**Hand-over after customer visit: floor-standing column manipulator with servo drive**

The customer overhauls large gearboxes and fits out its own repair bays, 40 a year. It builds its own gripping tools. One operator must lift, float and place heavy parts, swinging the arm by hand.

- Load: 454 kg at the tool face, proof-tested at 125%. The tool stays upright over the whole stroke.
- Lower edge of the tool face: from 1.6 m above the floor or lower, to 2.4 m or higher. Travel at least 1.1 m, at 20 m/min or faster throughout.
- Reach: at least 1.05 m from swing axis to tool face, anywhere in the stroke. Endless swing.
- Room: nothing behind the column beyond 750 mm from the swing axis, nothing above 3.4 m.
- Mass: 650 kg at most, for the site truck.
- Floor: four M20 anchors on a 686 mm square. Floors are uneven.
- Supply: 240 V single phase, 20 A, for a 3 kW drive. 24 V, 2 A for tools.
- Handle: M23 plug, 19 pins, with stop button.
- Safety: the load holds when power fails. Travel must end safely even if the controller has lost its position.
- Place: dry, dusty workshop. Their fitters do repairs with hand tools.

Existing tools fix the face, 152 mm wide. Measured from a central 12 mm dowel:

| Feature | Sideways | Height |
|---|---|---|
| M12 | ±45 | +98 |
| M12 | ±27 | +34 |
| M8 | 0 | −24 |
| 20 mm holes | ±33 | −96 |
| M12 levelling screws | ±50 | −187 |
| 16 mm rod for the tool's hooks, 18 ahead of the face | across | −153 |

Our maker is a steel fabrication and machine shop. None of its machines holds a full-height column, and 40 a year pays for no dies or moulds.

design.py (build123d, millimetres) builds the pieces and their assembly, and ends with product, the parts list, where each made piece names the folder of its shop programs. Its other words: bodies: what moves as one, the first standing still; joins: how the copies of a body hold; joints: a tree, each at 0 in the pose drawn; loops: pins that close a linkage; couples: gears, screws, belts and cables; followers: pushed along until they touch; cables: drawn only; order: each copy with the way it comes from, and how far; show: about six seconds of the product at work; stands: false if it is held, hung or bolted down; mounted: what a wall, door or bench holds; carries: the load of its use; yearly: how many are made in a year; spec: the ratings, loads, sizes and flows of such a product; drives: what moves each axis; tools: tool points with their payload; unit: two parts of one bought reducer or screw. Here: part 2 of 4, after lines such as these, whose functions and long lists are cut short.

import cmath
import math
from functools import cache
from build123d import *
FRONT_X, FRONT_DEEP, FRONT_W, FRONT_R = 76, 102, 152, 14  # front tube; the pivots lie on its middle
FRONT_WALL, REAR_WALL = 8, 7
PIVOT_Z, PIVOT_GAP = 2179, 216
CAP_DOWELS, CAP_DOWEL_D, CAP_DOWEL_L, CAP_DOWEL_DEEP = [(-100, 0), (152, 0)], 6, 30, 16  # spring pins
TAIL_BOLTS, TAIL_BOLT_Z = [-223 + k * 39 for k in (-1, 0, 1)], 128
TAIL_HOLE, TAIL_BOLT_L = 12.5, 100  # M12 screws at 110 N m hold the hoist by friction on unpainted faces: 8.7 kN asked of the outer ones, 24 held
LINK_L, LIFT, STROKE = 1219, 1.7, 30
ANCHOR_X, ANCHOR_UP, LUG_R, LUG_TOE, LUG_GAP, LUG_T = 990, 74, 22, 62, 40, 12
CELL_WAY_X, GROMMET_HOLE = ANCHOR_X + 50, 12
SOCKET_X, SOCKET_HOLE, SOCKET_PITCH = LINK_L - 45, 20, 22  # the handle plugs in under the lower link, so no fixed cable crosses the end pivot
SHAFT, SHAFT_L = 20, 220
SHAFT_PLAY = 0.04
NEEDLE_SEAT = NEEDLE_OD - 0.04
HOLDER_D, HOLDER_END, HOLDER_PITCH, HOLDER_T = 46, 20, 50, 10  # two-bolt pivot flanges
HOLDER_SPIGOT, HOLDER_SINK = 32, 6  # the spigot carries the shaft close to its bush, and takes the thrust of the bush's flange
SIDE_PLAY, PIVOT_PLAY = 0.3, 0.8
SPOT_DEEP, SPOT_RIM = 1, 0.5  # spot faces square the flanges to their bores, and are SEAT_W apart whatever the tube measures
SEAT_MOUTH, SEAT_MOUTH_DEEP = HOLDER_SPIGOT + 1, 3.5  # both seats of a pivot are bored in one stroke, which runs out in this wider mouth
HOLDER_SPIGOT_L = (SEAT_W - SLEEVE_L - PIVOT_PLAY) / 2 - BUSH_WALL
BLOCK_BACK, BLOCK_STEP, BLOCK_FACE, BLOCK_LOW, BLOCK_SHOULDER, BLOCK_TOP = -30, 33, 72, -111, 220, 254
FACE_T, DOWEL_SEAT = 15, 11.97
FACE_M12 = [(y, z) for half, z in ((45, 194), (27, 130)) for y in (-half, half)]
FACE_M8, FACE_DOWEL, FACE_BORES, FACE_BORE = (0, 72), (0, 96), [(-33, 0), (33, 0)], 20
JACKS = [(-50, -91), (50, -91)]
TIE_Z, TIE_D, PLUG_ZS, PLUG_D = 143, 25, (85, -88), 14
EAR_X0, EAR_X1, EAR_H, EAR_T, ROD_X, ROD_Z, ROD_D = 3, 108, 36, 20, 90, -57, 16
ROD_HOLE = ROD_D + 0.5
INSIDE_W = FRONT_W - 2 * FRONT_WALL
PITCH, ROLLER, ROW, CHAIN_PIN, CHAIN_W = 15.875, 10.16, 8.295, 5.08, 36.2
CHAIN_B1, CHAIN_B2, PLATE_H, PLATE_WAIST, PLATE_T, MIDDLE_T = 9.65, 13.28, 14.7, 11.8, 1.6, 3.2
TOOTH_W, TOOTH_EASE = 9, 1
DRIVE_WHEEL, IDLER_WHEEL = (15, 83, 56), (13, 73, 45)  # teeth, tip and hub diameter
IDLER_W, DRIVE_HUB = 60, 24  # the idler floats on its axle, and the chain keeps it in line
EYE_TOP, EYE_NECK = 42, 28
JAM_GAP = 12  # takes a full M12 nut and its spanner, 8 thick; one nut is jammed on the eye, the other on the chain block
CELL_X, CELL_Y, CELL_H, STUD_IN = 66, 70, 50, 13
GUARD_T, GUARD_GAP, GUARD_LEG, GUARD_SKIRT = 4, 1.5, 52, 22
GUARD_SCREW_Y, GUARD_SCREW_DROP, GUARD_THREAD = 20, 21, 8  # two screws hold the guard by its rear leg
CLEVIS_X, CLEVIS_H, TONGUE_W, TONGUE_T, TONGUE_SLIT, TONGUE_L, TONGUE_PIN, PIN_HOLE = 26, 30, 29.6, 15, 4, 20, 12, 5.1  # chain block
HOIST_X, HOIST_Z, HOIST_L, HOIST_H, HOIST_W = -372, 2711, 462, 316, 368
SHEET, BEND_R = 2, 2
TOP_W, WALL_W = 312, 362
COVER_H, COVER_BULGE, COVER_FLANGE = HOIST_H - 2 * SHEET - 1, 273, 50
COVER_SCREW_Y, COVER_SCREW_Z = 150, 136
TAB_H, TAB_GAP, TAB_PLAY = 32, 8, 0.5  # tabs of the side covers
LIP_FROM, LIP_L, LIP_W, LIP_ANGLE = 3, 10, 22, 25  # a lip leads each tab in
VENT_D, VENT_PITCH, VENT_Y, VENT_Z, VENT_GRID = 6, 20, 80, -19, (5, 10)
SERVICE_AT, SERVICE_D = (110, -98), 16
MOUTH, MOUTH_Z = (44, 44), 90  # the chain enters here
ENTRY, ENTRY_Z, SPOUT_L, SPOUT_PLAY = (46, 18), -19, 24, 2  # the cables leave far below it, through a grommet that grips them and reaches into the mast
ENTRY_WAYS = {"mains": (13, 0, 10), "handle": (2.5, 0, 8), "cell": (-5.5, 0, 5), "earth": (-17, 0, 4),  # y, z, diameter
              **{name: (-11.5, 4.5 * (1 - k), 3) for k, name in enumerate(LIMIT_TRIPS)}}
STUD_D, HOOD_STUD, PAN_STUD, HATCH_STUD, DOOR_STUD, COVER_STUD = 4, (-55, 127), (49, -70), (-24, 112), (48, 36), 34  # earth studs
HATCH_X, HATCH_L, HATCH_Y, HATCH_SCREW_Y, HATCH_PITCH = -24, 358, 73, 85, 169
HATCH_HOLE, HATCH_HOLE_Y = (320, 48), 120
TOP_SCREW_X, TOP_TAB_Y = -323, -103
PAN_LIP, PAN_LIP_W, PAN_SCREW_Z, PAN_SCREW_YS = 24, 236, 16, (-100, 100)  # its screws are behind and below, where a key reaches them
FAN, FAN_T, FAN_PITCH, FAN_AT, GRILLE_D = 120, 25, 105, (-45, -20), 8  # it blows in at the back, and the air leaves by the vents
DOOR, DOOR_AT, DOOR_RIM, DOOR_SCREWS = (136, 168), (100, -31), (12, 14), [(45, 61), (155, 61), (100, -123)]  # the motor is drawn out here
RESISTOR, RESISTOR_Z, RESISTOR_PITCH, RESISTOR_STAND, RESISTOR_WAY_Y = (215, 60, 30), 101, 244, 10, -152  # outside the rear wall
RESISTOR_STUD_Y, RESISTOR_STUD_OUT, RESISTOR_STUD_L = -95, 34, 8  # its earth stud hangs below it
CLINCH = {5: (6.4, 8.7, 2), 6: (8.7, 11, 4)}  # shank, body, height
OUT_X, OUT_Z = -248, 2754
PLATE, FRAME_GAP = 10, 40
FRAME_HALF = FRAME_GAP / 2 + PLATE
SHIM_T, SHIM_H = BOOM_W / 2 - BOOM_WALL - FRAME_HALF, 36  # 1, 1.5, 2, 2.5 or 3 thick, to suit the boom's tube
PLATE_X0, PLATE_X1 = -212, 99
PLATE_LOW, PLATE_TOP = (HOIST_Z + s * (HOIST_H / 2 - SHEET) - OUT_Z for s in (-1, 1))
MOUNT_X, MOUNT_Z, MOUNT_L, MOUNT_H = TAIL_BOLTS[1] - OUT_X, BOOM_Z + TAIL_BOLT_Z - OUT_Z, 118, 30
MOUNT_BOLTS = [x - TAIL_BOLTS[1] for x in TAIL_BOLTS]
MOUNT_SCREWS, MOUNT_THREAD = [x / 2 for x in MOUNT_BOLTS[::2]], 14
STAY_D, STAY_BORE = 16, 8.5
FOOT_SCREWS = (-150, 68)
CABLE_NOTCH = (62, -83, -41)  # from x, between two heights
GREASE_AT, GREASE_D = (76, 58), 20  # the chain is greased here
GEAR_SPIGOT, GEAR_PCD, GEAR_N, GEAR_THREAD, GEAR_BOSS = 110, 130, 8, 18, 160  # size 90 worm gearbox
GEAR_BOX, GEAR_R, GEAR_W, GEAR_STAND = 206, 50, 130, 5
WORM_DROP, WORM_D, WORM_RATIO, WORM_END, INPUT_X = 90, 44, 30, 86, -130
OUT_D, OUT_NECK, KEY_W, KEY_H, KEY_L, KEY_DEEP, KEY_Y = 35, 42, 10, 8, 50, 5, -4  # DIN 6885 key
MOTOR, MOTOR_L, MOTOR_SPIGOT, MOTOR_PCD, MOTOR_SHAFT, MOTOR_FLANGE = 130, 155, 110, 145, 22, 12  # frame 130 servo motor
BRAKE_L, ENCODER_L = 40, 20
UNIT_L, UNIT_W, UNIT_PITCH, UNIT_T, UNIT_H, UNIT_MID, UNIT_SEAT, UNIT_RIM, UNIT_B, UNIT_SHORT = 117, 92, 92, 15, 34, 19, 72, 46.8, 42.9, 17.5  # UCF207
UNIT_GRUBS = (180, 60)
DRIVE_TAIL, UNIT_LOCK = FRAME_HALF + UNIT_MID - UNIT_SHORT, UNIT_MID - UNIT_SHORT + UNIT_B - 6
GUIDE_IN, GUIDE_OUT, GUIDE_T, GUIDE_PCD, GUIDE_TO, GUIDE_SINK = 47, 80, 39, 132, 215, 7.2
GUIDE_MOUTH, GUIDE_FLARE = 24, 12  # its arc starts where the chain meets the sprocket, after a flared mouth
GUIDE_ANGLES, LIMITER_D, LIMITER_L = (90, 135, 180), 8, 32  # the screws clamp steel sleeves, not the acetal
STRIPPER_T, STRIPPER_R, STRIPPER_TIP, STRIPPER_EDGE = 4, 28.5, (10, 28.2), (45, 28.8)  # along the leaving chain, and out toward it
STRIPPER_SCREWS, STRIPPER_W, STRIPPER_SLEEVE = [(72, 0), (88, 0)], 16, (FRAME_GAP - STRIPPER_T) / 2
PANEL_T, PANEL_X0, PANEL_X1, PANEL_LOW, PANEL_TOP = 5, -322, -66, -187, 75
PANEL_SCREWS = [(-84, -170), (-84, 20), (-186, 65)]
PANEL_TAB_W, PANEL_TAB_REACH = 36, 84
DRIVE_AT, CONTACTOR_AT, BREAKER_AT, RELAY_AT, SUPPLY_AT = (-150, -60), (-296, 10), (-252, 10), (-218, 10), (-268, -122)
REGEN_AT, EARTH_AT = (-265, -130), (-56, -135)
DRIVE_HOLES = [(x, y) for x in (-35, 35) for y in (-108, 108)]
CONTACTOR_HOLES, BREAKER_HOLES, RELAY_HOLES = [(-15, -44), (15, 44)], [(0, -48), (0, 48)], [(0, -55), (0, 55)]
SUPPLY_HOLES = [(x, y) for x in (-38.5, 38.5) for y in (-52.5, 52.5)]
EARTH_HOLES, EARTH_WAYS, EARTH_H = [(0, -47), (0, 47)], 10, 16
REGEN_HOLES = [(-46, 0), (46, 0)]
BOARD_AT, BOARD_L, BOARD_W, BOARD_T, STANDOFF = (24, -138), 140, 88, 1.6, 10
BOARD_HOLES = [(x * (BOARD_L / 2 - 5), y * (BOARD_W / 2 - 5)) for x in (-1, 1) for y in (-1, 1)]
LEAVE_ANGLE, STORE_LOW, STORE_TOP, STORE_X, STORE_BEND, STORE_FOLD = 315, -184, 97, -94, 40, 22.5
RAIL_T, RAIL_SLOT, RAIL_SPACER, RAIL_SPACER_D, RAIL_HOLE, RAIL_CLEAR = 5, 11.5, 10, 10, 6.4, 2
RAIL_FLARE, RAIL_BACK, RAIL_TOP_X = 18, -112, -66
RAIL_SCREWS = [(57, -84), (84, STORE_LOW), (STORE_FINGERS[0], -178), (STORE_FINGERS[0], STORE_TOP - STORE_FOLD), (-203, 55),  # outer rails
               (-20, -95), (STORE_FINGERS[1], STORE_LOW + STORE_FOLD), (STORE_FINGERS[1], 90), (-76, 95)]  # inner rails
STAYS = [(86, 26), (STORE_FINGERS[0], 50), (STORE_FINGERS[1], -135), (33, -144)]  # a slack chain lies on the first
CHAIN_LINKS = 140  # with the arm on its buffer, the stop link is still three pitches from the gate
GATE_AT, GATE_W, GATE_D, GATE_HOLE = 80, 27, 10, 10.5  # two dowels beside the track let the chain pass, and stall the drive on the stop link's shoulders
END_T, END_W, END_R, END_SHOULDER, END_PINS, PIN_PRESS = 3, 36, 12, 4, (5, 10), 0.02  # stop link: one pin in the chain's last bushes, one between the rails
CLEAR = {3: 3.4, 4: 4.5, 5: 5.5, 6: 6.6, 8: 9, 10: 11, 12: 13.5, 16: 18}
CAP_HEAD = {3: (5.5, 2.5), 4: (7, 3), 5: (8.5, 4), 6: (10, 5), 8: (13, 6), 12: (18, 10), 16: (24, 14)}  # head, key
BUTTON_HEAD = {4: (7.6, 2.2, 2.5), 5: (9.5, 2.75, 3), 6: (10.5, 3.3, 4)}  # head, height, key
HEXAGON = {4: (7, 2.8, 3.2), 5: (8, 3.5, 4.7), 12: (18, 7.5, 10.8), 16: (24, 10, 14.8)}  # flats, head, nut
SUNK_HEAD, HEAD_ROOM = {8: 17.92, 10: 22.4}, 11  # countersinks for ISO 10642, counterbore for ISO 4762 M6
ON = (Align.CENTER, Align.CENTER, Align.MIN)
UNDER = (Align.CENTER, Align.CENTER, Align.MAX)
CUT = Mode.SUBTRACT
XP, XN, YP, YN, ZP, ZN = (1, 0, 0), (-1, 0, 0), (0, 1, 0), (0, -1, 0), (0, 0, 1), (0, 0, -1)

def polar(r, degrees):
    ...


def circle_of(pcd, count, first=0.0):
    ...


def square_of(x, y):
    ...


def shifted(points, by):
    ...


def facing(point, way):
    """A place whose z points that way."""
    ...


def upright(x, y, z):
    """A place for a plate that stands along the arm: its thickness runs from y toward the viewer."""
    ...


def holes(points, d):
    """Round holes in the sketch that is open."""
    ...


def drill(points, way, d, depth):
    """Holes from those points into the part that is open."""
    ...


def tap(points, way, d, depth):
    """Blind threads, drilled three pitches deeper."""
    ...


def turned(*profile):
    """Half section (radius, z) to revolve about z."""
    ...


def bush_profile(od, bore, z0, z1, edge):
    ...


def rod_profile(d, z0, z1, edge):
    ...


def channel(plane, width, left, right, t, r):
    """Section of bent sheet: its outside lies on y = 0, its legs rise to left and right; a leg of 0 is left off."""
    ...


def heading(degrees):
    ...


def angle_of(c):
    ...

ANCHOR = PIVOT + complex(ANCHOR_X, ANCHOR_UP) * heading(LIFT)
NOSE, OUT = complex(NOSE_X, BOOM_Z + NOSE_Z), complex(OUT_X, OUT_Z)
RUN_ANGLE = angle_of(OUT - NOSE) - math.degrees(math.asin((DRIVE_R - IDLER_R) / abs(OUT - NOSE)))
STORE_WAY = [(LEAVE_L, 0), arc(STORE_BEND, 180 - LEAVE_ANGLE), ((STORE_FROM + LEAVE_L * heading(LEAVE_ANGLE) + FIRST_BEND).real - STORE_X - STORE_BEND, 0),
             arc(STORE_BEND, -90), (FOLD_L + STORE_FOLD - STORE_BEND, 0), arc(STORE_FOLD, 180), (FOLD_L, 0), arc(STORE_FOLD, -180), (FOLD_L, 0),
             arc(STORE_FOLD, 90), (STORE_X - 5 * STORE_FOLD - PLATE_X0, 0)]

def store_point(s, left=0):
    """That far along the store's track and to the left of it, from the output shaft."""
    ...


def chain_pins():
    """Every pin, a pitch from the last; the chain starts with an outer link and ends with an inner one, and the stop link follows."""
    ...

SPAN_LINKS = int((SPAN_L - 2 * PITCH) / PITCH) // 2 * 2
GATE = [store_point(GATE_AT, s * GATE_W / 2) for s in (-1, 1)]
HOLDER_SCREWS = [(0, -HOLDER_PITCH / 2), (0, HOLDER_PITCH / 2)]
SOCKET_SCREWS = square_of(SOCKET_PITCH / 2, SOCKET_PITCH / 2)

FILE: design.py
def holder_outline(rim=0):
    middle, end = HOLDER_D / 2 + rim, HOLDER_END / 2 + rim
    touch = math.degrees(math.asin((HOLDER_D - HOLDER_END) / HOLDER_PITCH))
    (ax, ay), (bx, by) = polar(middle, touch), shifted([polar(end, touch)], (0, HOLDER_PITCH / 2))[0]
    with BuildSketch() as outline:
        with BuildLine():
            for s in (-1, 1):
                ThreePointArc((s * ax, -ay), (s * middle, 0), (s * ax, ay))
                ThreePointArc((-bx, s * by), (0, s * (HOLDER_PITCH / 2 + end)), (bx, s * by))
                Line((s * ax, ay), (s * bx, by))
                Line((s * ax, -ay), (s * bx, -by))
        make_face()
    return outline.sketch


def make_pivot_flange():
    r, bore, end = (HOLDER_SPIGOT - SHAFT_PLAY) / 2, SHAFT / 2, -HOLDER_SPIGOT_L
    with BuildPart() as flange:
        extrude(holder_outline(), HOLDER_T, dir=ZP)
        revolve(turned((0, end), (r - 0.8, end), (r, end + 0.8), (r, 0), (0, 0)))
        revolve(turned((0, end), (bore + 0.8, end), (bore, end + 0.8), (bore, HOLDER_T), (0, HOLDER_T)), mode=CUT)
        drill([(*p, 0) for p in HOLDER_SCREWS], ZP, CLEAR[6], HOLDER_T)
        drill([(*p, HOLDER_T) for p in HOLDER_SCREWS], ZN, HEAD_ROOM, HOLDER_SINK)
        drill([(0, 0, HOLDER_T / 2)], XP, 5, HOLDER_D)
    return flange.part


# ================================================================ End block
FACE_BACK = BLOCK_FACE - FACE_T
BLOCK_PIVOTS = [(0, 0), (0, PIVOT_GAP)]
BLOCK_SCREWS = [(0, z + dz) for _, z in BLOCK_PIVOTS for _, dz in HOLDER_SCREWS]


def make_near_block_side():
    with BuildPart() as side:
        with BuildSketch():
            Polygon((BLOCK_BACK, BLOCK_LOW), (FACE_BACK, BLOCK_LOW), (FACE_BACK, BLOCK_SHOULDER), (BLOCK_STEP, BLOCK_SHOULDER),
                    (BLOCK_STEP, BLOCK_TOP), (BLOCK_BACK, BLOCK_TOP), align=None)
            holes(BLOCK_PIVOTS, HOLDER_SPIGOT)
            holes(BLOCK_SCREWS, 6)
            holes([(0, TIE_Z)], CLEAR[12])
            holes([(0, z) for z in PLUG_ZS], PLUG_D)
        extrude(amount=FRONT_WALL)
        for p in BLOCK_PIVOTS:
            extrude(Pos(*p, FRONT_WALL) * holder_outline(SPOT_RIM), SPOT_DEEP, both=True, mode=CUT)
            drill([(*p, FRONT_WALL)], ZN, SEAT_MOUTH, SEAT_MOUTH_DEEP)
    return side.part


def make_far_block_side():
    return mirror(make_near_block_side(), Plane.XY)


def make_tool_plate():
    with BuildPart() as plate:
        with BuildSketch():
            with Locations((0, (BLOCK_LOW + BLOCK_SHOULDER) / 2)):
                Rectangle(FRONT_W, BLOCK_SHOULDER - BLOCK_LOW)
            holes(FACE_M12 + JACKS, 12)
            holes([FACE_DOWEL], DOWEL_SEAT)
            holes([FACE_M8], 8)
            holes(FACE_BORES, FACE_BORE)
        extrude(amount=FACE_T)
    return plate.part


def make_rod_ear():
    with BuildPart() as ear:
        with BuildSketch():
            with Locations(((EAR_X0 + EAR_X1) / 2 - ROD_X, 0)):
                RectangleRounded(EAR_X1 - EAR_X0, EAR_H, 2)
            holes([(0, 0)], ROD_HOLE)
        extrude(amount=EAR_T)
    return ear.part


def make_rod_lug():
    with BuildPart() as lug:
        with BuildSketch():
            with Locations(((BLOCK_FACE + EAR_X1) / 2 - ROD_X, 0)):
                Rectangle(EAR_X1 - BLOCK_FACE, EAR_H)
            holes([(0, 0)], ROD_HOLE)
        extrude(amount=EAR_T)
        drill([(0, 0, EAR_T / 2)], XP, 5, EAR_X1 - ROD_X)
    return lug.part


ROD_L = FRONT_W + 2 * EAR_T + 4


def make_cross_rod():
    with BuildPart() as rod:
        revolve(turned(*rod_profile(ROD_D, -ROD_L / 2, ROD_L / 2, 1)))
    return rod.part


TIE_THREAD = 26


def make_tie_bar():
    with BuildPart() as bar:
        revolve(turned(*rod_profile(TIE_D, -INSIDE_W / 2, INSIDE_W / 2, 1)))
        tap([(0, 0, INSIDE_W / 2)], ZN, 12, TIE_THREAD)
        tap([(0, 0, -INSIDE_W / 2)], ZP, 12, TIE_THREAD)
    return bar.part


def make_handle_socket():  # M23 flange socket
    with BuildPart() as socket:
        with BuildSketch():
            RectangleRounded(SOCKET_PITCH + 7, SOCKET_PITCH + 7, 3)
            holes(SOCKET_SCREWS, CLEAR[3])
        extrude(amount=3)
        Cylinder(23 / 2, 18, align=ON)
        Cylinder(SOCKET_HOLE / 2 - 0.3, 22, align=UNDER)
        drill([(0, 0, 18)], ZN, 19, 8)
        with Locations((0, 9.5, 10)):
            Box(2, 2.4, 8, align=ON)  # coding key
    return socket.part


def make_hole_plug():
    with BuildPart() as plug:
        r, t = PLUG_D / 2, FRONT_WALL
        revolve(turned((0, 1.2), (r + 0.5, 1.2), (r + 1.5, 0), (r, 0), (r, -t), (r + 0.3, -t), (r - 0.4, -t - 2), (r - 1.2, -t - 2), (r - 1.2, 0), (0, 0)))
        with Locations((0, 0, -1)):
            with PolarLocations(0, 2, angular_range=180):
                Box(2 * PLUG_D, 2, 2 * t, align=UNDER, mode=CUT)
    return plug.part


# ================================================================ Chain anchor
EYE_W = LUG_GAP - 2 * SIDE_PLAY
STUD_THREAD = STUD_IN + 3


def make_anchor_eye():
    touch = math.degrees(math.atan2(EYE_TOP, EYE_NECK / 2) - math.acos(LUG_R / math.hypot(EYE_TOP, EYE_NECK / 2)))
    x, y = polar(LUG_R, touch)
    with BuildPart() as eye:
        with BuildSketch():
            with BuildLine():
                Polyline((x, y), (EYE_NECK / 2, EYE_TOP), (-EYE_NECK / 2, EYE_TOP), (-x, y))
                ThreePointArc((-x, y), (0, -LUG_R), (x, y))
            make_face()
            holes([(0, 0)], NEEDLE_SEAT)
        extrude(amount=EYE_W / 2, both=True)
        tap([(0, EYE_TOP, 0)], YN, 12, STUD_THREAD)
    return eye.part


CELL_STUDS = (-JAM_GAP - STUD_IN, CELL_H + GUARD_T + JAM_GAP + STUD_IN)
GUARD_SCREWS = [(-CELL_X / 2 - GUARD_GAP, s * GUARD_SCREW_Y, CELL_H + GUARD_T - GUARD_SCREW_DROP) for s in (-1, 1)]  # on the cell


def make_load_cell():
    with BuildPart() as cell:
        Box(CELL_X, CELL_Y, CELL_H, align=ON)
        chamfer(cell.edges().group_by(Axis.Z)[-1], 3)
        revolve(turned(*rod_profile(12, *CELL_STUDS, 0.6)))
        with Locations(*square_of(CELL_X / 2 - 6, CELL_Y / 2 - 6)):
            Cylinder(4.25, 5, align=UNDER)  # screws of its lid
        with Locations(*[facing(p, XP) for p in GUARD_SCREWS]):
            Cylinder(5, GUARD_GAP, align=ON)  # pads for the guard
        tap(GUARD_SCREWS, XP, 5, GUARD_THREAD)
    return cell.part


GUARD_X, GUARD_Y = (size + 2 * (GUARD_GAP + GUARD_T) for size in (CELL_X, CELL_Y))


def make_cell_guard():
    """Its outside lies on z = 0; legs and skirts rise."""
    with BuildPart() as guard:
        extrude(channel(Plane.XZ, GUARD_X, GUARD_LEG, GUARD_LEG, GUARD_T, GUARD_T), GUARD_Y / 2 - 2 * GUARD_T, both=True)
        extrude(channel(Plane.YZ, GUARD_Y, GUARD_SKIRT, GUARD_SKIRT, GUARD_T, GUARD_T), GUARD_X / 2 - 2 * GUARD_T, both=True)
        drill([(0, 0, 0)], ZP, CLEAR[12], GUARD_T)
        drill([(x, y, GUARD_SCREW_DROP) for x, y, _ in GUARD_SCREWS], XN, CLEAR[5], GUARD_T)
    return guard.part


def make_chain_block():
    """Its tongue takes the place of an inner link of the 10B-2 chain, and is pinned by a connecting link."""
    with BuildPart() as block:
        Box(CLEVIS_X, TONGUE_W, CLEVIS_H, align=ON)
        Box(TONGUE_T, TONGUE_W, CLEVIS_H + TONGUE_L - 1, align=ON)
        with Locations((0, 0, CLEVIS_H + 3)):
            Box(TONGUE_T, TONGUE_SLIT, TONGUE_L, align=ON, mode=CUT)
        drill([(0, -TONGUE_W / 2, CLEVIS_H + TONGUE_PIN)], YP, PIN_HOLE, TONGUE_W)
        tap([(0, 0, 0)], ZP, 12, STUD_THREAD)
    return block.part


# ================================================================ Chain and sprockets
def chain_plate(z, t):
    with BuildSketch(Plane.XY.offset(z - t / 2)) as plate:
        SlotCenterToCenter(PITCH, PLATE_H)
        holes([(0, s * (PLATE_WAIST + PITCH) / 2) for s in (-1, 1)], PITCH)
    return plate.sketch


@cache
def inner_link():
    with BuildPart() as link:
        for z in (-ROW, ROW):
            for s in (-1, 1):
                t = (CHAIN_B2 - CHAIN_B1) / 2
                extrude(chain_plate(z + s * (CHAIN_B1 + t) / 2, t), t)
            with Locations((-PITCH / 2, 0, z), (PITCH / 2, 0, z)):
                Cylinder(ROLLER / 2, CHAIN_B1)
        drill([(s * PITCH / 2, 0, -CHAIN_W / 2) for s in (-1, 1)], ZP, CHAIN_PIN + 0.08, CHAIN_W)
    return link.part


@cache
def outer_link(pins=(-1, 1)):
    outside = ROW + CHAIN_B2 / 2 + PLATE_T / 2 + 0.05
    with BuildPart() as link:
        for z, t in ((-outside, PLATE_T), (0, MIDDLE_T), (outside, PLATE_T)):
            extrude(chain_plate(z, t), t)
        with Locations(*[(s * PITCH / 2, 0) for s in pins]):
            Cylinder(CHAIN_PIN / 2, CHAIN_W)
    return link.part


def chain(first, last, origin):
    pins, solids = [p - origin for p in chain_pins()], []
    for k in range(first, last):
        middle, link = (pins[k] + pins[k + 1]) / 2, inner_link() if k % 2 else outer_link((1,) if 0 < k == first else (-1, 1))
        solids += [s.moved(Location((middle.real, middle.imag, 0), (0, 0, angle_of(pins[k + 1] - pins[k])))) for s in link.solids()]
    return Part(Compound(solids).wrapped)


def make_chain_span():
    return chain(0, SPAN_LINKS, ANCHOR)


def make_chain_run():
    return chain(SPAN_LINKS, CHAIN_LINKS, OUT)


def make_chain_stop_plate():
    """Two of them are the chain's last outer link; x runs from its rear pin toward the sprocket."""
    with BuildPart() as plate:
        with BuildSketch() as outline:
            Circle(END_R)
            Rectangle(END_SHOULDER, 2 * END_R, align=(Align.MIN, Align.CENTER))
            with Locations((END_SHOULDER, 0)):
                Rectangle(END_R, 2 * END_R, align=(Align.MIN, Align.CENTER), mode=CUT)
            with Locations((PITCH / 2, 0)):
                SlotCenterToCenter(PITCH, PLATE_H)
            fillet([v for v in outline.vertices() if abs(v.X - END_SHOULDER) < 0.01 and abs(v.Y) < END_R - 1], END_T)
            for x, d in zip((PITCH, 0), END_PINS):
                holes([(x, 0)], d - PIN_PRESS)
        extrude(amount=END_T)
    return plate.part


def tooth_gap(teeth, tip_d):
    """ISO 606 tooth gap along +x: its floor, and the start, middle and tip of a flank."""
    pitch_r = PITCH / 2 / math.sin(math.pi / teeth)
    seat, flank, half = 0.51 * ROLLER, 0.12 * ROLLER * (teeth + 2), 60 - 45 / teeth
    end = pitch_r + seat * heading(180 - half)
    centre = pitch_r + (seat + flank) * heading(180 - half)
    r = tip_d / 2 + 0.2
    tip = r * heading(angle_of(centre) - math.degrees(math.acos((abs(centre) ** 2 + r ** 2 - flank ** 2) / (2 * abs(centre) * r))))
    on = centre + flank * ((end + tip) / 2 - centre) / abs((end + tip) / 2 - centre)
    return [(pitch_r - seat, 0)] + [(p.real, p.imag) for p in (end, on, tip)]


def sprocket_profile(tip, hub, low, high):
    """Outside of the blank with those radii, from z = low to z = high."""
    points = []
    for z in (-ROW, ROW):
        a, b = z - TOOTH_W / 2, z + TOOTH_W / 2
        points += [(hub, a), (tip - TOOTH_EASE, a), (tip, a + TOOTH_EASE), (tip, b - TOOTH_EASE), (tip - TOOTH_EASE, b), (hub, b)]
    return [(hub, low), *points, (hub, high)]


def sprocket(teeth, tip_d, hub_d, low, high, bore, keyway=0):
    floor, end, on, tip = tooth_gap(teeth, tip_d)
    with BuildSketch() as gap:
        with BuildLine():
            ThreePointArc(end, floor, (end[0], -end[1]))
            for s in (-1, 1):
                ThreePointArc(*[(x, s * y) for x, y in (end, on, tip)])
            Polyline(tip, (tip_d / 2 + 1, tip[1]), (tip_d / 2 + 1, -tip[1]), (tip[0], -tip[1]))
        make_face()
    with BuildPart() as wheel:
        revolve(turned((bore / 2, low), *sprocket_profile(tip_d / 2, hub_d / 2, low, high), (bore / 2 + 0.5, high), (bore / 2, high - 0.5)))
        with BuildSketch():
            with PolarLocations(0, teeth):
                add(gap.sketch)
            if keyway:
                Rectangle(keyway, KEY_W, align=(Align.MIN, Align.CENTER))
        extrude(amount=high - low, both=True, mode=CUT)
    return wheel.part


KEYWAY = OUT_D / 2 - KEY_DEEP + KEY_H + 0.3


def make_drive_sprocket():
    return sprocket(*DRIVE_WHEEL, -DRIVE_TAIL, DRIVE_HUB, OUT_D, KEYWAY)


def make_idler_sprocket():
    return sprocket(*IDLER_WHEEL, -IDLER_W / 2, IDLER_W / 2, NEEDLE_SEAT)


GUIDE_SCREWS = [polar(GUIDE_PCD / 2, a) for a in GUIDE_ANGLES]


def make_chain_guide():
    start = RUN_ANGLE - 90
    mouth = [shifted([polar(r, start)], polar(GUIDE_MOUTH, start - 90 + flare))[0] for r, flare in ((GUIDE_IN, GUIDE_FLARE), (GUIDE_OUT, 0))]
    with BuildPart() as guide:
        with BuildSketch():
            with BuildLine():
                for r in (GUIDE_IN, GUIDE_OUT):
                    ThreePointArc(*[polar(r, a) for a in (start, (start + GUIDE_TO) / 2, GUIDE_TO)])
                Polyline(polar(GUIDE_IN, start), *mouth, polar(GUIDE_OUT, start))
                Line(polar(GUIDE_IN, GUIDE_TO), polar(GUIDE_OUT, GUIDE_TO))
            make_face()
            holes(GUIDE_SCREWS, LIMITER_D + 0.2)
        extrude(amount=GUIDE_T, dir=ZP)
        drill([(*p, GUIDE_T) for p in GUIDE_SCREWS], ZN, HEAD_ROOM, GUIDE_SINK)
    return guide.part


def make_chain_stripper():
    """Its tip stands between the rows of teeth, and lifts a greasy chain off the drive sprocket."""
    def point(along, out):
        p = complex(along, -out) * heading(LEAVE_ANGLE)
        return p.real, p.imag
    x, y = STRIPPER_SCREWS[-1]
    with BuildPart() as stripper:
        with BuildSketch():
            Polygon(point(STRIPPER_TIP[0], 0), point(*STRIPPER_TIP), point(*STRIPPER_EDGE), *[(x + STRIPPER_W / 2, y + s * STRIPPER_W / 2) for s in (-1, 1)],
                    (STRIPPER_SCREWS[0][0] - STRIPPER_W, y + STRIPPER_W / 2), align=None)
            holes([(0, 0)], 2 * STRIPPER_R)
            holes(STRIPPER_SCREWS, CLEAR[6])
        extrude(amount=STRIPPER_T)
    return stripper.part


RAIL_LOW, RAIL_TOP, RAIL_X1 = PLATE_LOW + 1, PLATE_TOP - 1, PLATE_X1 - 1


def chain_rail(side, corners, r, angles, lip, flare_to):
    """The rail to the left (1) or right (-1) of the track. From the track's end it runs back by those corners, round the shaft at the radius r, and by its lip into a flared mouth."""
    left, at, marks = side * RAIL_SLOT / 2, 0, []
    for length, turn in STORE_WAY:
        marks.append([store_point(s, left) for s in ((at, at + length / 2, at + length) if turn else (max(at, flare_to), at + length))])
        at += length
    with BuildPart() as rail:
        with BuildSketch():
            with BuildLine():
                for points in marks:
                    (ThreePointArc if len(points) == 3 else Line)(*points)
                Polyline(marks[-1][-1], *corners, polar(r, angles[0]))
                ThreePointArc(*[polar(r, a) for a in (angles[0], sum(angles) / 2, angles[1])])
                Polyline(polar(r, angles[1]), *lip, marks[0][0])
            make_face()
            holes(RAIL_SCREWS, RAIL_HOLE)
            holes(STAYS, STAY_D + 1)
            holes(GATE, GATE_HOLE)
        extrude(amount=RAIL_T, dir=ZP)
    return rail.part


def make_outer_chain_rail():
    """Its tip stands just clear of the sprocket's teeth."""
    return chain_rail(1, [(PLATE_X0, RAIL_LOW), (RAIL_X1, RAIL_LOW), (RAIL_X1, RAIL_BACK)], DRIVE_WHEEL[1] / 2 + RAIL_CLEAR, (300, 272), [], 30 + RAIL_FLARE)


def make_inner_chain_rail():
    """It takes the chain over from the guide."""
    mouth = GUIDE_TO + 3
    return chain_rail(-1, [(PLATE_X0, RAIL_TOP), (RAIL_TOP_X, RAIL_TOP)], GUIDE_OUT + RAIL_CLEAR, (140, mouth), [polar(GUIDE_IN, mouth)], RAIL_FLARE)


# ================================================================ Hoist frame
GEAR_SCREWS = circle_of(GEAR_PCD, GEAR_N, 180 / GEAR_N)
TAIL_HOLES = [(MOUNT_X + x, MOUNT_Z) for x in MOUNT_BOLTS]
UNIT_SCREWS = square_of(UNIT_PITCH / 2, UNIT_PITCH / 2)
EDGE_THREAD = 12


def frame_outline():
    x0, x1, top = MOUNT_X - MOUNT_L / 2, MOUNT_X + MOUNT_L / 2, MOUNT_Z + MOUNT_H / 2 + 5
    with BuildSketch() as outline:
        Polygon((PLATE_X0, PLATE_LOW), (PLATE_X1, PLATE_LOW), (PLATE_X1, PLATE_TOP), (x1, PLATE_TOP), (x1, top), (x0, top), (x0, PLATE_TOP),
                (PLATE_X0, PLATE_TOP), align=None)
        fillet(outline.vertices(), 3)
        holes(TAIL_HOLES, TAIL_HOLE)
    return outline.sketch


def countersink(points, d):
    """For ISO 10642, in the top of a frame plate."""
    drill([(*p, 0) for p in points], ZP, CLEAR[d], PLATE)
    with Locations(*[(*p, PLATE) for p in points]):
        Cone(0, SUNK_HEAD[d] / 2, SUNK_HEAD[d] / 2, align=UNDER, mode=CUT)

def make_gearbox_plate():
    with BuildPart() as plate:
        with BuildSketch():
            add(frame_outline())
            holes([(0, 0)], GEAR_SPIGOT)
            holes(STAYS, 8)
            holes(GUIDE_SCREWS + STRIPPER_SCREWS + RAIL_SCREWS, 6)
            holes(GATE, GATE_D - PIN_PRESS)
        extrude(amount=PLATE)
        countersink(GEAR_SCREWS, 10)
        tap([(x, PLATE_LOW, PLATE / 2) for x in FOOT_SCREWS], YP, 5, EDGE_THREAD)
    return plate.part


def make_bearing_plate():
    x, low, high = CABLE_NOTCH
    with BuildPart() as plate:
        with BuildSketch():
            add(frame_outline())
            with Locations((PLATE_X1, (low + high) / 2)):
                RectangleRounded(2 * (PLATE_X1 - x), high - low, 12, mode=CUT)
            holes([(0, 0)], DRIVE_WHEEL[2] + 5)
            holes([GREASE_AT], GREASE_D)
            holes(UNIT_SCREWS, 12)
            holes(PANEL_SCREWS, 6)
            holes(shifted(BOARD_HOLES, BOARD_AT), 3)
            holes(shifted(EARTH_HOLES, EARTH_AT), 4)
            holes(GATE, GATE_HOLE)
        extrude(amount=PLATE)
        countersink([(MOUNT_X + x, MOUNT_Z) for x in MOUNT_SCREWS] + STAYS, 8)
        tap([(x, PLATE_LOW, PLATE / 2) for x in FOOT_SCREWS], YP, 5, EDGE_THREAD)
        tap([(TOP_SCREW_X - OUT_X, PLATE_TOP, PLATE / 2)], YN, 5, EDGE_THREAD)
    return plate.part


def make_hoist_mount():
    with BuildPart() as mount:
        with BuildSketch():
            Rectangle(MOUNT_L, MOUNT_H)
            holes([(x, 0) for x in MOUNT_BOLTS], CLEAR[12])
        extrude(amount=FRAME_GAP)
        tap([(x, 0, FRAME_GAP) for x in MOUNT_SCREWS], ZN, 8, MOUNT_THREAD)
    return mount.part


def make_tail_shim():
    """It slides from behind over the two front bolts, and the rear one goes through it."""
    with BuildPart() as shim:
        with BuildSketch():
            RectangleRounded(MOUNT_L, SHIM_H, 3)
            with Locations((MOUNT_BOLTS[1] + MOUNT_L / 2, 0)):
                SlotCenterToCenter(MOUNT_L, CLEAR[12], mode=CUT)
            holes([(MOUNT_BOLTS[0], 0)], CLEAR[12])
        extrude(amount=SHIM_T)
    return shim.part


def make_frame_stay():
    with BuildPart() as stay:
        revolve(turned(*bush_profile(STAY_D, STAY_BORE, -FRAME_GAP / 2, FRAME_GAP / 2, 0.5)))
    return stay.part


# ================================================================ Gearbox, motor and outboard bearing
GEAR_MID = GEAR_STAND + GEAR_W / 2
WHEEL_R = WORM_DROP - WORM_D / 2 - 0.3
MOTOR_SCREWS = circle_of(MOTOR_PCD, 4, 45)
INPUT = Location(Plane((INPUT_X, WORM_DROP, GEAR_MID), YP, XP))  # the gearbox's input flange; z points into the case


def make_gearbox_case():
    """Its mounting face lies on z = 0, the worm toward +y."""
    with BuildPart() as case:
        with BuildSketch(Plane.XY.offset(GEAR_STAND)):
            RectangleRounded(GEAR_BOX, GEAR_BOX, GEAR_R)
        extrude(amount=GEAR_W)
        with Locations(*[(0, 0, GEAR_MID + k * 16) for k in range(-3, 4)]):  # cooling ribs
            Box(GEAR_BOX, GEAR_BOX, 9, mode=CUT)
        with Locations((0, 0, GEAR_MID)):
            Cylinder(GEAR_BOX / 2 - 10, GEAR_W)
        Cylinder(GEAR_BOSS / 2, GEAR_STAND, align=ON)
        Cylinder(GEAR_SPIGOT / 2 - 0.02, 4, align=UNDER)
        with Locations(INPUT):
            Cylinder(45, WORM_END - INPUT_X, align=ON)
            Box(MOTOR, MOTOR, 18, align=ON)
            Cylinder(MOTOR_SPIGOT / 2, 6, align=ON, mode=CUT)
            Cylinder(WORM_D / 2 + 0.05, WORM_END - INPUT_X - 8, align=ON, mode=CUT)
            with Locations(*MOTOR_SCREWS):
                Cylinder(8 / 2, 18, align=ON, mode=CUT)
            with Locations((0, 0, -INPUT_X)):
                Cylinder(WORM_D / 2 + 10, 110, mode=CUT)  # oil bath
        with Locations((0, 0, GEAR_MID)):
            Cylinder(WHEEL_R + 10, 70, mode=CUT)
        drill([(0, 0, -4)], ZP, OUT_NECK + 0.1, GEAR_W + 4)
        drill([(*p, 0) for p in GEAR_SCREWS], ZP, 10, GEAR_THREAD)
    return case.part


def make_gearbox_wheel():
    """Bronze worm wheel on the output shaft."""
    shoulder, end = DRIVE_HUB - FRAME_HALF, -2 * FRAME_HALF - 46
    r, neck, a, b = OUT_D / 2 - 0.015, OUT_NECK / 2, GEAR_MID - 34.9, GEAR_MID + 34.9
    with BuildPart() as wheel:
        revolve(turned((0, end), (r - 1, end), (r, end + 1), (r, shoulder), (neck, shoulder), (neck, a), (32, a), (32, GEAR_MID - 14), (WHEEL_R, GEAR_MID - 14),
                       (WHEEL_R, GEAR_MID + 14), (32, GEAR_MID + 14), (32, b), (neck, b), (neck, GEAR_W - 0.1), (0, GEAR_W - 0.1)))
        with BuildSketch(Plane((OUT_D / 2 - KEY_DEEP, 0, KEY_Y - FRAME_HALF), ZP, XP)):
            SlotOverall(KEY_L, KEY_W - 0.02)  # P9 seat: the key is pressed in
        extrude(amount=KEY_H, mode=CUT)
    return wheel.part


def make_gearbox_worm():
    """z = 0 is the input flange; the hollow end takes the motor's shaft and key."""
    with BuildPart() as worm:
        with Locations((0, 0, 8)):
            Cylinder(WORM_D / 2, WORM_END - INPUT_X - 16.1, align=ON)
            Cylinder(MOTOR_SHAFT / 2, 50, align=ON, mode=CUT)
            Box(MOTOR_SHAFT / 2 + 2.8, 6, 50, align=(Align.MIN, Align.CENTER, Align.MIN), mode=CUT)
        with Locations(*[(0, 0, -INPUT_X + s * 48.9) for s in (-1, 1)]):  # thrust bearings
            Cylinder(WORM_D / 2 + 9, 12)
    return worm.part


def motor_section(z):
    with BuildSketch(Plane.XY.offset(z)) as section:
        Rectangle(MOTOR, MOTOR)
        with Locations(*square_of(MOTOR / 2, MOTOR / 2)):
            RectangleRounded(46, 46, 9, mode=CUT)  # room for the flange screws
    return section.sketch


MOTOR_PLUGS = (-MOTOR_L + 25, -MOTOR_L - BRAKE_L + 14)  # power and brake; encoder
PLUG_UP, PLUG_OUT = MOTOR / 2 + 14, 26


def motor_plug(z):
    with Locations((-PLUG_UP + 2, 0, z)):
        Box(26, 24, 24)
    with Locations(facing((-PLUG_UP, 0, z), YN)):
        Cylinder(10, PLUG_OUT, align=ON)


def make_motor_stator():
    """Its flange lies on z = 0, the shaft points to +z, the plugs to -x."""
    with BuildPart() as stator:
        extrude(motor_section(-MOTOR_L), MOTOR_L)
        Box(MOTOR, MOTOR, MOTOR_FLANGE, align=UNDER)
        Cylinder(MOTOR_SPIGOT / 2 - 0.02, 5, align=ON)
        motor_plug(MOTOR_PLUGS[0])
        drill([(0, 0, -20)], ZN, 74, MOTOR_L - 40)
        drill([(0, 0, 5)], ZN, 25.1, MOTOR_L + 5)
        drill([(*p, 0) for p in MOTOR_SCREWS], ZN, CLEAR[8], MOTOR_FLANGE)
    return stator.part


def make_motor_rotor():
    r, disc, end = MOTOR_SHAFT / 2 - 0.01, -MOTOR_L - 6, -MOTOR_L - BRAKE_L - 12
    with BuildPart() as rotor:
        revolve(turned((0, end), (5, end), (5, disc - 5), (46, disc - 5), (46, disc), (12.5, disc), (12.5, 20.1 - MOTOR_L), (36, 20.1 - MOTOR_L), (36, -20.1),
                       (12.5, -20.1), (12.5, 6), (r, 6), (r, 54), (r - 1, 55), (0, 55)))
        with Locations((0, 0, 12)):
            Box(MOTOR_SHAFT / 2 + 2.5, 5.98, 40, align=(Align.MIN, Align.CENTER, Align.MIN))  # key
    return rotor.part


def make_motor_brake():
    with BuildPart() as brake:
        extrude(motor_section(-MOTOR_L - BRAKE_L), BRAKE_L)
        motor_plug(MOTOR_PLUGS[1])
        drill([(0, 0, -MOTOR_L)], ZN, 96, 11.3)
        drill([(0, 0, -MOTOR_L)], ZN, 30, BRAKE_L)
    return brake.part


def make_motor_encoder():
    with BuildPart() as encoder:
        with Locations((0, 0, -MOTOR_L - BRAKE_L)):
            Cylinder(42, ENCODER_L, align=UNDER)
        fillet(encoder.edges().group_by(Axis.Z)[0], 5)
        drill([(0, 0, -MOTOR_L - BRAKE_L)], ZN, 10.2, 14)
    return encoder.part


def make_key():
    with BuildPart() as key:
        with BuildSketch():
            SlotOverall(KEY_L, KEY_W)
        extrude(amount=KEY_H)
    return key.part


def make_bearing_unit_housing():
    with BuildPart() as housing:
        with BuildSketch():
            RectangleRounded(UNIT_L, UNIT_L, (UNIT_L - UNIT_PITCH) / 2)
            holes(UNIT_SCREWS, 14)
        extrude(amount=UNIT_T)
        with Locations((0, 0, UNIT_T)):
            Cone(UNIT_W / 2 - 2, UNIT_W / 2 - 3, UNIT_H - UNIT_T, align=ON)
        drill([(0, 0, 0)], ZP, UNIT_SEAT - 4, UNIT_H)
        with Locations((0, 0, UNIT_MID)):  # outer ring of the insert
            Cylinder(UNIT_SEAT / 2, 20)
            Cylinder(UNIT_RIM / 2 + 0.05, 20, mode=CUT)
    return housing.part


def make_bearing_unit_ring():
    with BuildPart() as ring:
        revolve(turned(*bush_profile(UNIT_RIM, OUT_D, UNIT_MID - UNIT_SHORT, UNIT_MID - UNIT_SHORT + UNIT_B, 0.6)))
        with Locations(*[Rot(0, 0, a) * facing((0, 0, UNIT_LOCK), XP) for a in UNIT_GRUBS]):
            Cylinder(8 / 2, UNIT_RIM, align=ON, mode=CUT)
    return ring.part


# ================================================================ Hoist housing
ROUND = SHEET + BEND_R
HATCH_SCREWS = [(HATCH_X + k * HATCH_PITCH, HATCH_SCREW_Y) for k in (-1, 0, 1)]
TOP_SCREWS = [(TOP_SCREW_X - HOIST_X, y) for y in (PLATE / 2 - FRAME_HALF, TOP_TAB_Y)]
FAN_SCREWS = shifted(square_of(FAN_PITCH / 2, FAN_PITCH / 2), FAN_AT)
COVER_SCREWS = square_of(COVER_SCREW_Y, COVER_SCREW_Z)
RESISTOR_SCREWS = [(s * RESISTOR_PITCH / 2, RESISTOR_Z) for s in (-1, 1)]
RESISTOR_WAYS = [(RESISTOR_WAY_Y, RESISTOR_Z), (RESISTOR_STUD_Y, RESISTOR_Z - RESISTOR[1] / 2 - 4)]  # its leads, and its earth wire
PAN_SCREWS = [(y, PAN_SCREW_Z - HOIST_H / 2) for y in PAN_SCREW_YS]
PAN_FEET = [(OUT_X + x - HOIST_X, s * (FRAME_HALF - PLATE / 2)) for x in FOOT_SCREWS for s in (-1, 1)]


def hood_top_cuts():
    with BuildSketch() as cuts:
        with Locations((TAIL_BOLTS[1] - HOIST_X, 0)):
            RectangleRounded(MOUNT_L + 8, 2 * FRAME_HALF + 2, 1)
        with Locations((HATCH_X, HATCH_HOLE_Y)):
            RectangleRounded(*HATCH_HOLE, 8)
        with Locations(*HATCH_SCREWS):
            Circle(CLINCH[5][0] / 2)
        with Locations(*TOP_SCREWS):
            Circle(CLEAR[5] / 2)
    return cuts.sketch


def hood_wall_cuts(wall):
    """Openings of the front (1) or rear (-1) wall, as y and z from the middle of the housing."""
    columns, rows = VENT_GRID
    vents = [(s * VENT_Y + (i - (columns - 1) / 2) * VENT_PITCH, VENT_Z + (k - (rows - 1) / 2) * VENT_PITCH) for s in (-1, 1) for i in range(columns) for k in range(rows)]
    with BuildSketch() as cuts:
        with Locations(*COVER_SCREWS):
            Circle(CLEAR[6] / 2)
        if wall > 0:
            with Locations(*[p for p in vents if math.dist(p, SERVICE_AT) > SERVICE_D + 2]):
                Circle(VENT_D / 2)
            with Locations((0, MOUTH_Z)):
                RectangleRounded(*MOUTH, 3)
            with Locations((0, ENTRY_Z)):
                SlotOverall(*ENTRY)
            with Locations(SERVICE_AT):
                Circle(SERVICE_D / 2 + 0.1)
        else:
            with Locations(*PAN_SCREWS):
                Circle(CLEAR[5] / 2)
            with Locations(*FAN_SCREWS):
                Circle(CLEAR[4] / 2)
            with Locations(*shifted([p for k in range(1, 6) for p in circle_of(2 * k * (GRILLE_D + SHEET), 6 * k)], FAN_AT)):
                Circle(GRILLE_D / 2)
            with Locations(DOOR_AT):
                RectangleRounded(*DOOR, 3)
            with Locations(*DOOR_SCREWS, *RESISTOR_SCREWS):
                Circle(CLINCH[5][0] / 2)
            with Locations(*RESISTOR_WAYS):
                Circle(GROMMET_HOLE / 2)
            with Locations(HOOD_STUD):
                Circle(STUD_D / 2)
    return cuts.sketch


def make_hood():
    with BuildPart() as hood:
        extrude(channel(Plane((0, 0, HOIST_H / 2), XP, YP), HOIST_L, HOIST_H, HOIST_H, SHEET, BEND_R), TOP_W / 2, both=True)
        with Locations(*[(s * (HOIST_L - SHEET) / 2, 0, -HOIST_H / 2) for s in (-1, 1)]):
            Box(SHEET, WALL_W, HOIST_H - ROUND - SHEET, align=ON)
        extrude(Plane.XY.offset(HOIST_H / 2 - SHEET) * hood_top_cuts(), SHEET, dir=ZP, mode=CUT)
        for s in (-1, 1):
            extrude(Plane.YZ.offset(s * (HOIST_L - SHEET) / 2) * hood_wall_cuts(s), SHEET, both=True, mode=CUT)
    return hood.part


def make_hatch():
    with BuildPart() as hatch:
        with BuildSketch():
            with Locations((HATCH_X, (HATCH_Y + TOP_W / 2) / 2)):
                RectangleRounded(HATCH_L, TOP_W / 2 - HATCH_Y, 3)
            holes(HATCH_SCREWS, CLEAR[5])
            holes([HATCH_STUD], STUD_D)
        extrude(amount=SHEET)
    return hatch.part


def make_motor_door():
    with BuildPart() as door:
        with BuildSketch():
            with Locations(DOOR_AT):
                RectangleRounded(*[size + 2 * rim for size, rim in zip(DOOR, DOOR_RIM)], 3)
            holes(DOOR_SCREWS, CLEAR[5])
            holes([DOOR_STUD], STUD_D)
        extrude(amount=SHEET)
    return door.part


INNER_L = HOIST_L - 2 * SHEET
COVER_L = INNER_L - 2 * TAB_PLAY


def make_pan():
    with BuildPart() as pan:
        extrude(channel(Plane.XZ, INNER_L, PAN_LIP, PAN_LIP, SHEET, BEND_R), PAN_LIP_W / 2, both=True)
        Box(INNER_L - 2 * ROUND - 2 * SHEET, TOP_W, SHEET, align=ON)
        drill([(*p, 0) for p in PAN_FEET], ZP, CLEAR[5], SHEET)
        drill([(*PAN_STUD, 0)], ZP, STUD_D, SHEET)
        drill([(-INNER_L / 2, y, PAN_SCREW_Z) for y in PAN_SCREW_YS], XP, CLINCH[5][0], SHEET)
    return pan.part


def cover_face():
    x, y = COVER_L / 2 - ROUND, COVER_H / 2 - ROUND
    with BuildSketch() as face:
        with BuildLine():
            for s in (-1, 1):
                ThreePointArc((s * x, -y), (s * COVER_BULGE, 0), (s * x, y))
                Line((-x, s * y), (x, s * y))
        make_face()
    return face.sketch


def lip_section(side):
    """The bent end of a tab, as x and z of the cover."""
    centre = complex(COVER_L / 2 - ROUND, COVER_FLANGE + LIP_FROM)

    def point(r, degrees, along=0):
        p = centre + complex(r, along) * heading(degrees)
        return side * p.real, p.imag
    with BuildSketch() as section:
        with BuildLine():
            for r in (BEND_R, ROUND):
                ThreePointArc(*[point(r, a) for a in (0, LIP_ANGLE / 2, LIP_ANGLE)])
            for a, along in ((0, -LIP_FROM), (LIP_ANGLE, LIP_L)):
                Polyline(point(BEND_R, a), point(BEND_R, a, along), point(ROUND, a, along), point(ROUND, a))
        make_face()
    return section.sketch


def make_side_cover():
    """Its outside lies on z = 0; the flanges slide into the housing, and their tabs take the screws."""
    with BuildPart() as cover:
        extrude(cover_face(), SHEET, dir=ZP)
        extrude(channel(Plane.YZ, COVER_H, COVER_FLANGE, COVER_FLANGE, SHEET, BEND_R), COVER_L / 2 - ROUND, both=True)
        for s in (-1, 1):
            extrude(channel(Plane((0, s * COVER_H / 2, (COVER_FLANGE + TAB_GAP) / 2), XP, (0, 0, -s)), COVER_L, TAB_H, TAB_H, SHEET, BEND_R), (COVER_FLANGE - TAB_GAP) / 2, both=True)
        for side, y in square_of(1, COVER_H / 2 - TAB_H + LIP_W / 2):
            extrude(upright(0, y, 0) * lip_section(side), LIP_W / 2, both=True)
        drill([(-INNER_L / 2, s * COVER_SCREW_Z, HOIST_W / 2 - COVER_SCREW_Y) for s in (-1, 1)], XP, CLINCH[6][0], INNER_L)
        drill([(0, COVER_H / 2, COVER_STUD)], YN, STUD_D, SHEET)
    return cover.part


FRONT_UNITS = [p for points, at in ((DRIVE_HOLES, DRIVE_AT), (CONTACTOR_HOLES, CONTACTOR_AT), (BREAKER_HOLES, BREAKER_AT), (RELAY_HOLES, RELAY_AT)) for p in shifted(points, at)]
BACK_UNITS = shifted(REGEN_HOLES, REGEN_AT)
PANEL_TAB_X, PANEL_TAB_HOLE = TOP_SCREW_X - OUT_X, -TOP_TAB_Y - FRAME_HALF


def panel_face(top):
    """The flat of the panel, with the neck of its tab up to top."""
    x0, x1 = PANEL_TAB_X - PANEL_TAB_W / 2, PANEL_TAB_X + PANEL_TAB_W / 2
    with BuildSketch() as face:
        Polygon((PANEL_X0, PANEL_LOW), (PANEL_X1, PANEL_LOW), (PANEL_X1, PANEL_TOP - 10), (x1, PANEL_TOP), (x1, top), (x0, top), (x0, PANEL_TOP), (PANEL_X0, PANEL_TOP), align=None)
        holes(PANEL_SCREWS, CLEAR[6])
        holes(shifted(SUPPLY_HOLES, SUPPLY_AT), CLEAR[3])
    return face.sketch


def make_control_panel():
    with BuildPart() as panel:
        with BuildSketch():
            add(panel_face(PLATE_TOP - 2 * PANEL_T))
            holes(FRONT_UNITS + BACK_UNITS, 4)
        extrude(amount=PANEL_T)
        long = PANEL_TAB_REACH + 2 * PANEL_T
        extrude(channel(Plane((PANEL_TAB_X, PLATE_TOP, long / 2), ZP, XP), long, 2 * PANEL_T, 0, PANEL_T, PANEL_T), PANEL_TAB_W / 2, both=True)
        drill([(PANEL_TAB_X, PLATE_TOP, PANEL_TAB_HOLE)], YN, 5, PANEL_T)
    return panel.part


# ================================================================ Electrics in the hoist
FOOT, SUPPLY_THREAD = 3.5, 2.5
DRIVE_DEEP, DRIVE_PLUG_X = 110, 30
DRIVE_PLUGS = {"bus": 78, "motor": 48, "encoder": 18, "mains": -18, "control": -46, "signals": -76}


def foot_plate(w, h, points):
    with BuildSketch() as foot:
        RectangleRounded(w, h, 2)
        holes(points, CLEAR[4])
    return foot.sketch


def make_servo_drive():
    with BuildPart() as drive:
        extrude(foot_plate(92, 230, DRIVE_HOLES), FOOT)
        Box(92, 200, DRIVE_DEEP, align=ON)
        with Locations(*[(-46, 0, z) for z in range(12, 100, 10)]):  # heat sink
            Box(50, 200, 7, mode=CUT)
        with Locations(*[(DRIVE_PLUG_X, y, DRIVE_DEEP) for y in DRIVE_PLUGS.values()]):
            Box(18, 24, 16, align=ON)
        with Locations((-10, 70, DRIVE_DEEP)):  # display
            Box(36, 22, 2, align=ON)
    return drive.part


def make_contactor():
    with BuildPart() as contactor:
        extrude(foot_plate(45, 97, CONTACTOR_HOLES), FOOT)
        Box(45, 77, 62, align=ON)
        Box(45, 42, 80, align=ON)
        drill([(x, y, 62) for x in (-15, -5, 5, 15) for y in (-30, 30)], ZN, 7, 5)
    return contactor.part


def make_breaker():
    with BuildPart() as breaker:
        extrude(foot_plate(36, 105, BREAKER_HOLES), FOOT)
        Box(36, 85, 54, align=ON)
        Box(36, 45, 70, align=ON)
        with Locations((0, 6, 70)):
            Box(30, 7, 9, align=ON)
        drill([(x, y, 54) for x in (-9, 9) for y in (-33, 33)], ZN, 7, 5)
    return breaker.part


def make_safety_relay():
    with BuildPart() as relay:
        extrude(foot_plate(22.5, 119, RELAY_HOLES), FOOT)
        Box(22.5, 99, 85, align=ON)
        Box(22.5, 56, 114, align=ON)
        drill([(x, y, 85) for x in (-7.5, -2.5, 2.5, 7.5) for y in (-43, -35, 35, 43)], ZN, 4, 4)
    return relay.part


def make_power_supply():
    with BuildPart() as supply:
        Box(97, 129, 1.5, align=ON)
        with Locations((0, -8.5)):
            Box(97, 112, 30, align=ON)
        with Locations((12, 55)):
            Box(68, 15, 17, align=ON)
            with GridLocations(9.5, 0, 8, 1):
                Box(1.5, 15, 25, align=ON)
        with Locations((0, -8.5, 30)):
            with GridLocations(12, 12, 7, 8):
                Cylinder(3, 2, mode=CUT)
        drill([(*p, 0) for p in SUPPLY_HOLES], ZP, 3, SUPPLY_THREAD)
    return supply.part


def make_regeneration_module():
    with BuildPart() as module:
        extrude(foot_plate(102, 70, REGEN_HOLES), FOOT)
        Box(80, 70, 28, align=ON)
        with Locations((0, 35, 8)):
            Box(50, 20, 15, align=ON)
    return module.part


RESISTOR_STUD = [(RESISTOR_STUD_Y, RESISTOR[1] / 2 + out, RESISTOR_STUD_OUT) for out in (0, RESISTOR_STUD_L)]  # root and tip


def make_braking_resistor():
    """It stands off the wall on two feet; y points down."""
    long, w, high = RESISTOR
    with BuildPart() as resistor:
        with BuildSketch():
            RectangleRounded(RESISTOR_PITCH + 20, w, 2)
            Rectangle(long - 2 * FOOT, w, mode=CUT)
            holes([(y, 0) for y, _ in RESISTOR_SCREWS], CLEAR[5])
        extrude(amount=FOOT)
        Box(long, w, RESISTOR_STAND + high, align=ON)
        Box(long - 2 * FOOT, w, RESISTOR_STAND, align=ON, mode=CUT)
        with Locations(*[(0, y, RESISTOR_STAND + high) for y in range(-24, 25, 6)]):
            Box(long, 3, 6, mode=CUT)
        with Locations(facing(RESISTOR_STUD[0], YP)):
            Cylinder(STUD_D / 2, RESISTOR_STUD_L, align=ON)
    return resistor.part


def earth_way(k):
    return 0, (k - (EARTH_WAYS - 1) / 2) * 8


def make_earth_block():
    with BuildPart() as block:
        extrude(foot_plate(14, 104, EARTH_HOLES), FOOT)
        Box(14, 84, EARTH_H, align=ON)
        drill([(*earth_way(k), EARTH_H) for k in range(EARTH_WAYS)], ZN, 4, 4)
    return block.part


def make_earth_tag():
    with BuildPart() as tag:
        with BuildSketch():
            with Locations((0, 5)):
                SlotOverall(19, 9, rotation=90)
            holes([(0, 0)], 4.3)
        extrude(amount=1)
        with Locations(facing((0, 8, 3.2), YP)):
            Cylinder(3, 14, align=ON)
    return tag.part


def make_interface_board():
    with BuildPart() as board:
        with BuildSketch():
            Rectangle(BOARD_L, BOARD_W)
            holes(BOARD_HOLES, 3.2)
        extrude(amount=BOARD_T)
    return board.part


def make_standoff():
    with BuildPart() as standoff:
        with BuildSketch():
            RegularPolygon(5.5 / 2, 6, major_radius=False)
        extrude(amount=STANDOFF)
        Cylinder(3 / 2, 6, align=UNDER)
        drill([(0, 0, STANDOFF)], ZN, 3, 6)
    return standoff.part


def make_fan():
    with BuildPart() as fan:
        with BuildSketch(Plane.XY, Plane.XY.offset(FAN_T - 4)):
            RectangleRounded(FAN, FAN, 4)
        extrude(amount=4)
        with Locations(*square_of(FAN_PITCH / 2, FAN_PITCH / 2)):
            Cylinder(4.5, FAN_T, align=ON)
            Cylinder(4.3 / 2, FAN_T, align=ON, mode=CUT)
        Cylinder(FAN / 2 - 0.2, FAN_T, align=ON)
        drill([(0, 0, 0)], ZP, FAN - 4, FAN_T)
        Cylinder(22, FAN_T - 1, align=ON)
        Box(FAN - 2, 4, 3, align=ON)
        Box(4, FAN - 2, 3, align=ON)
        with Locations((0, 0, 14)):
            with PolarLocations(38, 7):
                Box(36, 24, 1.2, rotation=(40, 0, 0))
    return fan.part


def make_service_socket():
    with BuildPart() as socket:
        Cylinder(SERVICE_D / 2, 11, align=UNDER)
        Cylinder(10, 4, align=ON)
        Cylinder(8.5, 20, align=ON)  # with its cap
    return socket.part


def make_socket_nut():
    with BuildPart() as nut:
        with BuildSketch():
            RegularPolygon(19 / 2, 6, major_radius=False)
            holes([(0, 0)], SERVICE_D)
        extrude(amount=3)
    return nut.part


def make_cable_entry():
    with BuildPart() as entry:
        for z, t, rim in ((-SHEET - 2, 2, 1), (-SHEET, SHEET, 0), (0, 2, 2.5), (2, SPOUT_L - 2, 0)):
            with BuildSketch(Plane.XY.offset(z)):
                SlotOverall(*[size + 2 * rim for size in ENTRY])
                for y, z, d in ENTRY_WAYS.values():
                    holes([(y, z)], d)
            extrude(amount=t)
    return entry.part


def make_grommet(t):
    """For a wall of that thickness."""
    r, bore = GROMMET_HOLE / 2, 8
    with BuildPart() as grommet:
        revolve(turned((bore / 2, 2), (bore / 2, -t - 2), (r, -t - 2), (r + 1, -t), (r, -t), (r, 0), (r + 2, 0), (r + 2, 2)))
    return grommet.part


# ================================================================ Fasteners
def key_socket(z, flats):
    with BuildSketch(Plane.XY.offset(z)) as socket:
        RegularPolygon(flats / 2, 6, major_radius=False)
    return socket.sketch


def shank(d, length):
    edge = min(0.6, 0.12 * d)
    return [(0, -length), (d / 2 - edge, -length), (d / 2, edge - length)]


def hexagon(flats, high):
    with BuildPart() as prism:
        extrude(key_socket(0, flats), high)
        revolve(turned(*rod_profile(1.16 * flats, 0, high, 0.08 * flats)), mode=Mode.INTERSECT)
    return prism.part


@cache
def make_cap_screw(d, length):
    head, key = CAP_HEAD[d]
    with BuildPart() as screw:
        revolve(turned(*shank(d, length), (d / 2, 0), (head / 2, 0), (head / 2, 0.9 * d), (head / 2 - 0.09 * d, d), (0, d)))
        extrude(key_socket(d, key), -0.55 * d, mode=CUT)
    return screw.part


@cache
def make_button_screw(d, length):
    head, high, key = BUTTON_HEAD[d]
    with BuildPart() as screw:
        revolve(turned(*shank(d, length), (d / 2, 0), (head / 2, 0), (head / 2, 0.15 * high), (0.45 * head, 0.4 * high), (0.35 * head, 0.75 * high), (0.24 * head, high), (0, high)))
        extrude(key_socket(high, key), -0.6 * high, mode=CUT)
    return screw.part


@cache
def make_sunk_screw(d, length):
    with BuildPart() as screw:
        revolve(turned(*shank(d, length), (d / 2, (d - SUNK_HEAD[d]) / 2), (SUNK_HEAD[d] / 2, 0), (0, 0)))
        extrude(key_socket(0, d / 2 + 1), -0.44 * d, mode=CUT)
    return screw.part


@cache
def make_set_screw(d, length):
    with BuildPart() as screw:
        revolve(turned(*shank(d, length), (d / 2, 0), (0, 0)))
        extrude(key_socket(0, d / 2), -0.39 * length, mode=CUT)
    return screw.part


@cache
def make_bolt(d, length):
    with BuildPart() as bolt:
        revolve(turned(*shank(d, length), (d / 2, 0), (0, 0)))
        add(hexagon(*HEXAGON[d][:2]))
    return bolt.part


@cache
def make_nut(d, high=0):
    high = high or HEXAGON[d][2]
    with BuildPart() as nut:
        add(hexagon(HEXAGON[d][0], high))
        drill([(0, 0, 0)], ZP, d, high)
    return nut.part


@cache
def make_washer(bore, outside, t):
    with BuildPart() as washer:
        Cylinder(outside / 2, t, align=ON)
        drill([(0, 0, 0)], ZP, bore, t)
    return washer.part


@cache
def make_dowel(d, length):
    with BuildPart() as dowel:
        revolve(turned(*rod_profile(d, 0, length, d / 10)))
    return dowel.part


def make_spring_pin():
    wall, taper, slot = 1.2, 1.3, 0.72
    with BuildPart() as pin:
        Cylinder(CAP_DOWEL_D / 2, CAP_DOWEL_L, align=UNDER)
        chamfer(pin.edges().filter_by(GeomType.CIRCLE), taper, wall / 2)
        Cylinder(CAP_DOWEL_D / 2 - wall, CAP_DOWEL_L, align=UNDER, mode=CUT)
        Box(slot, CAP_DOWEL_D, CAP_DOWEL_L, align=(Align.CENTER, Align.MAX, Align.MAX), mode=CUT)
    return pin.part


@cache
def make_stud(d, length):
    with BuildPart() as stud:
        revolve(turned(*[(r, -z) for r, z in shank(d, length)], (d / 2, 0), (0, 0)))
    return stud.part


@cache
def make_clinch_nut(d):
    neck, body, high = CLINCH[d]
    with BuildPart() as nut:
        revolve(turned((d / 2, -0.9), (neck / 2, -0.9), (neck / 2, 0), (body / 2, 0), (body / 2, high), (d / 2, high)))
    return nut.part


# ================================================================ Places
SIDES = (-1, 1)
LOWER = Pos(FRONT_X, 0, PIVOT_Z) * Rot(0, -LIFT, 0)
UPPER = Pos(0, 0, PIVOT_GAP) * LOWER
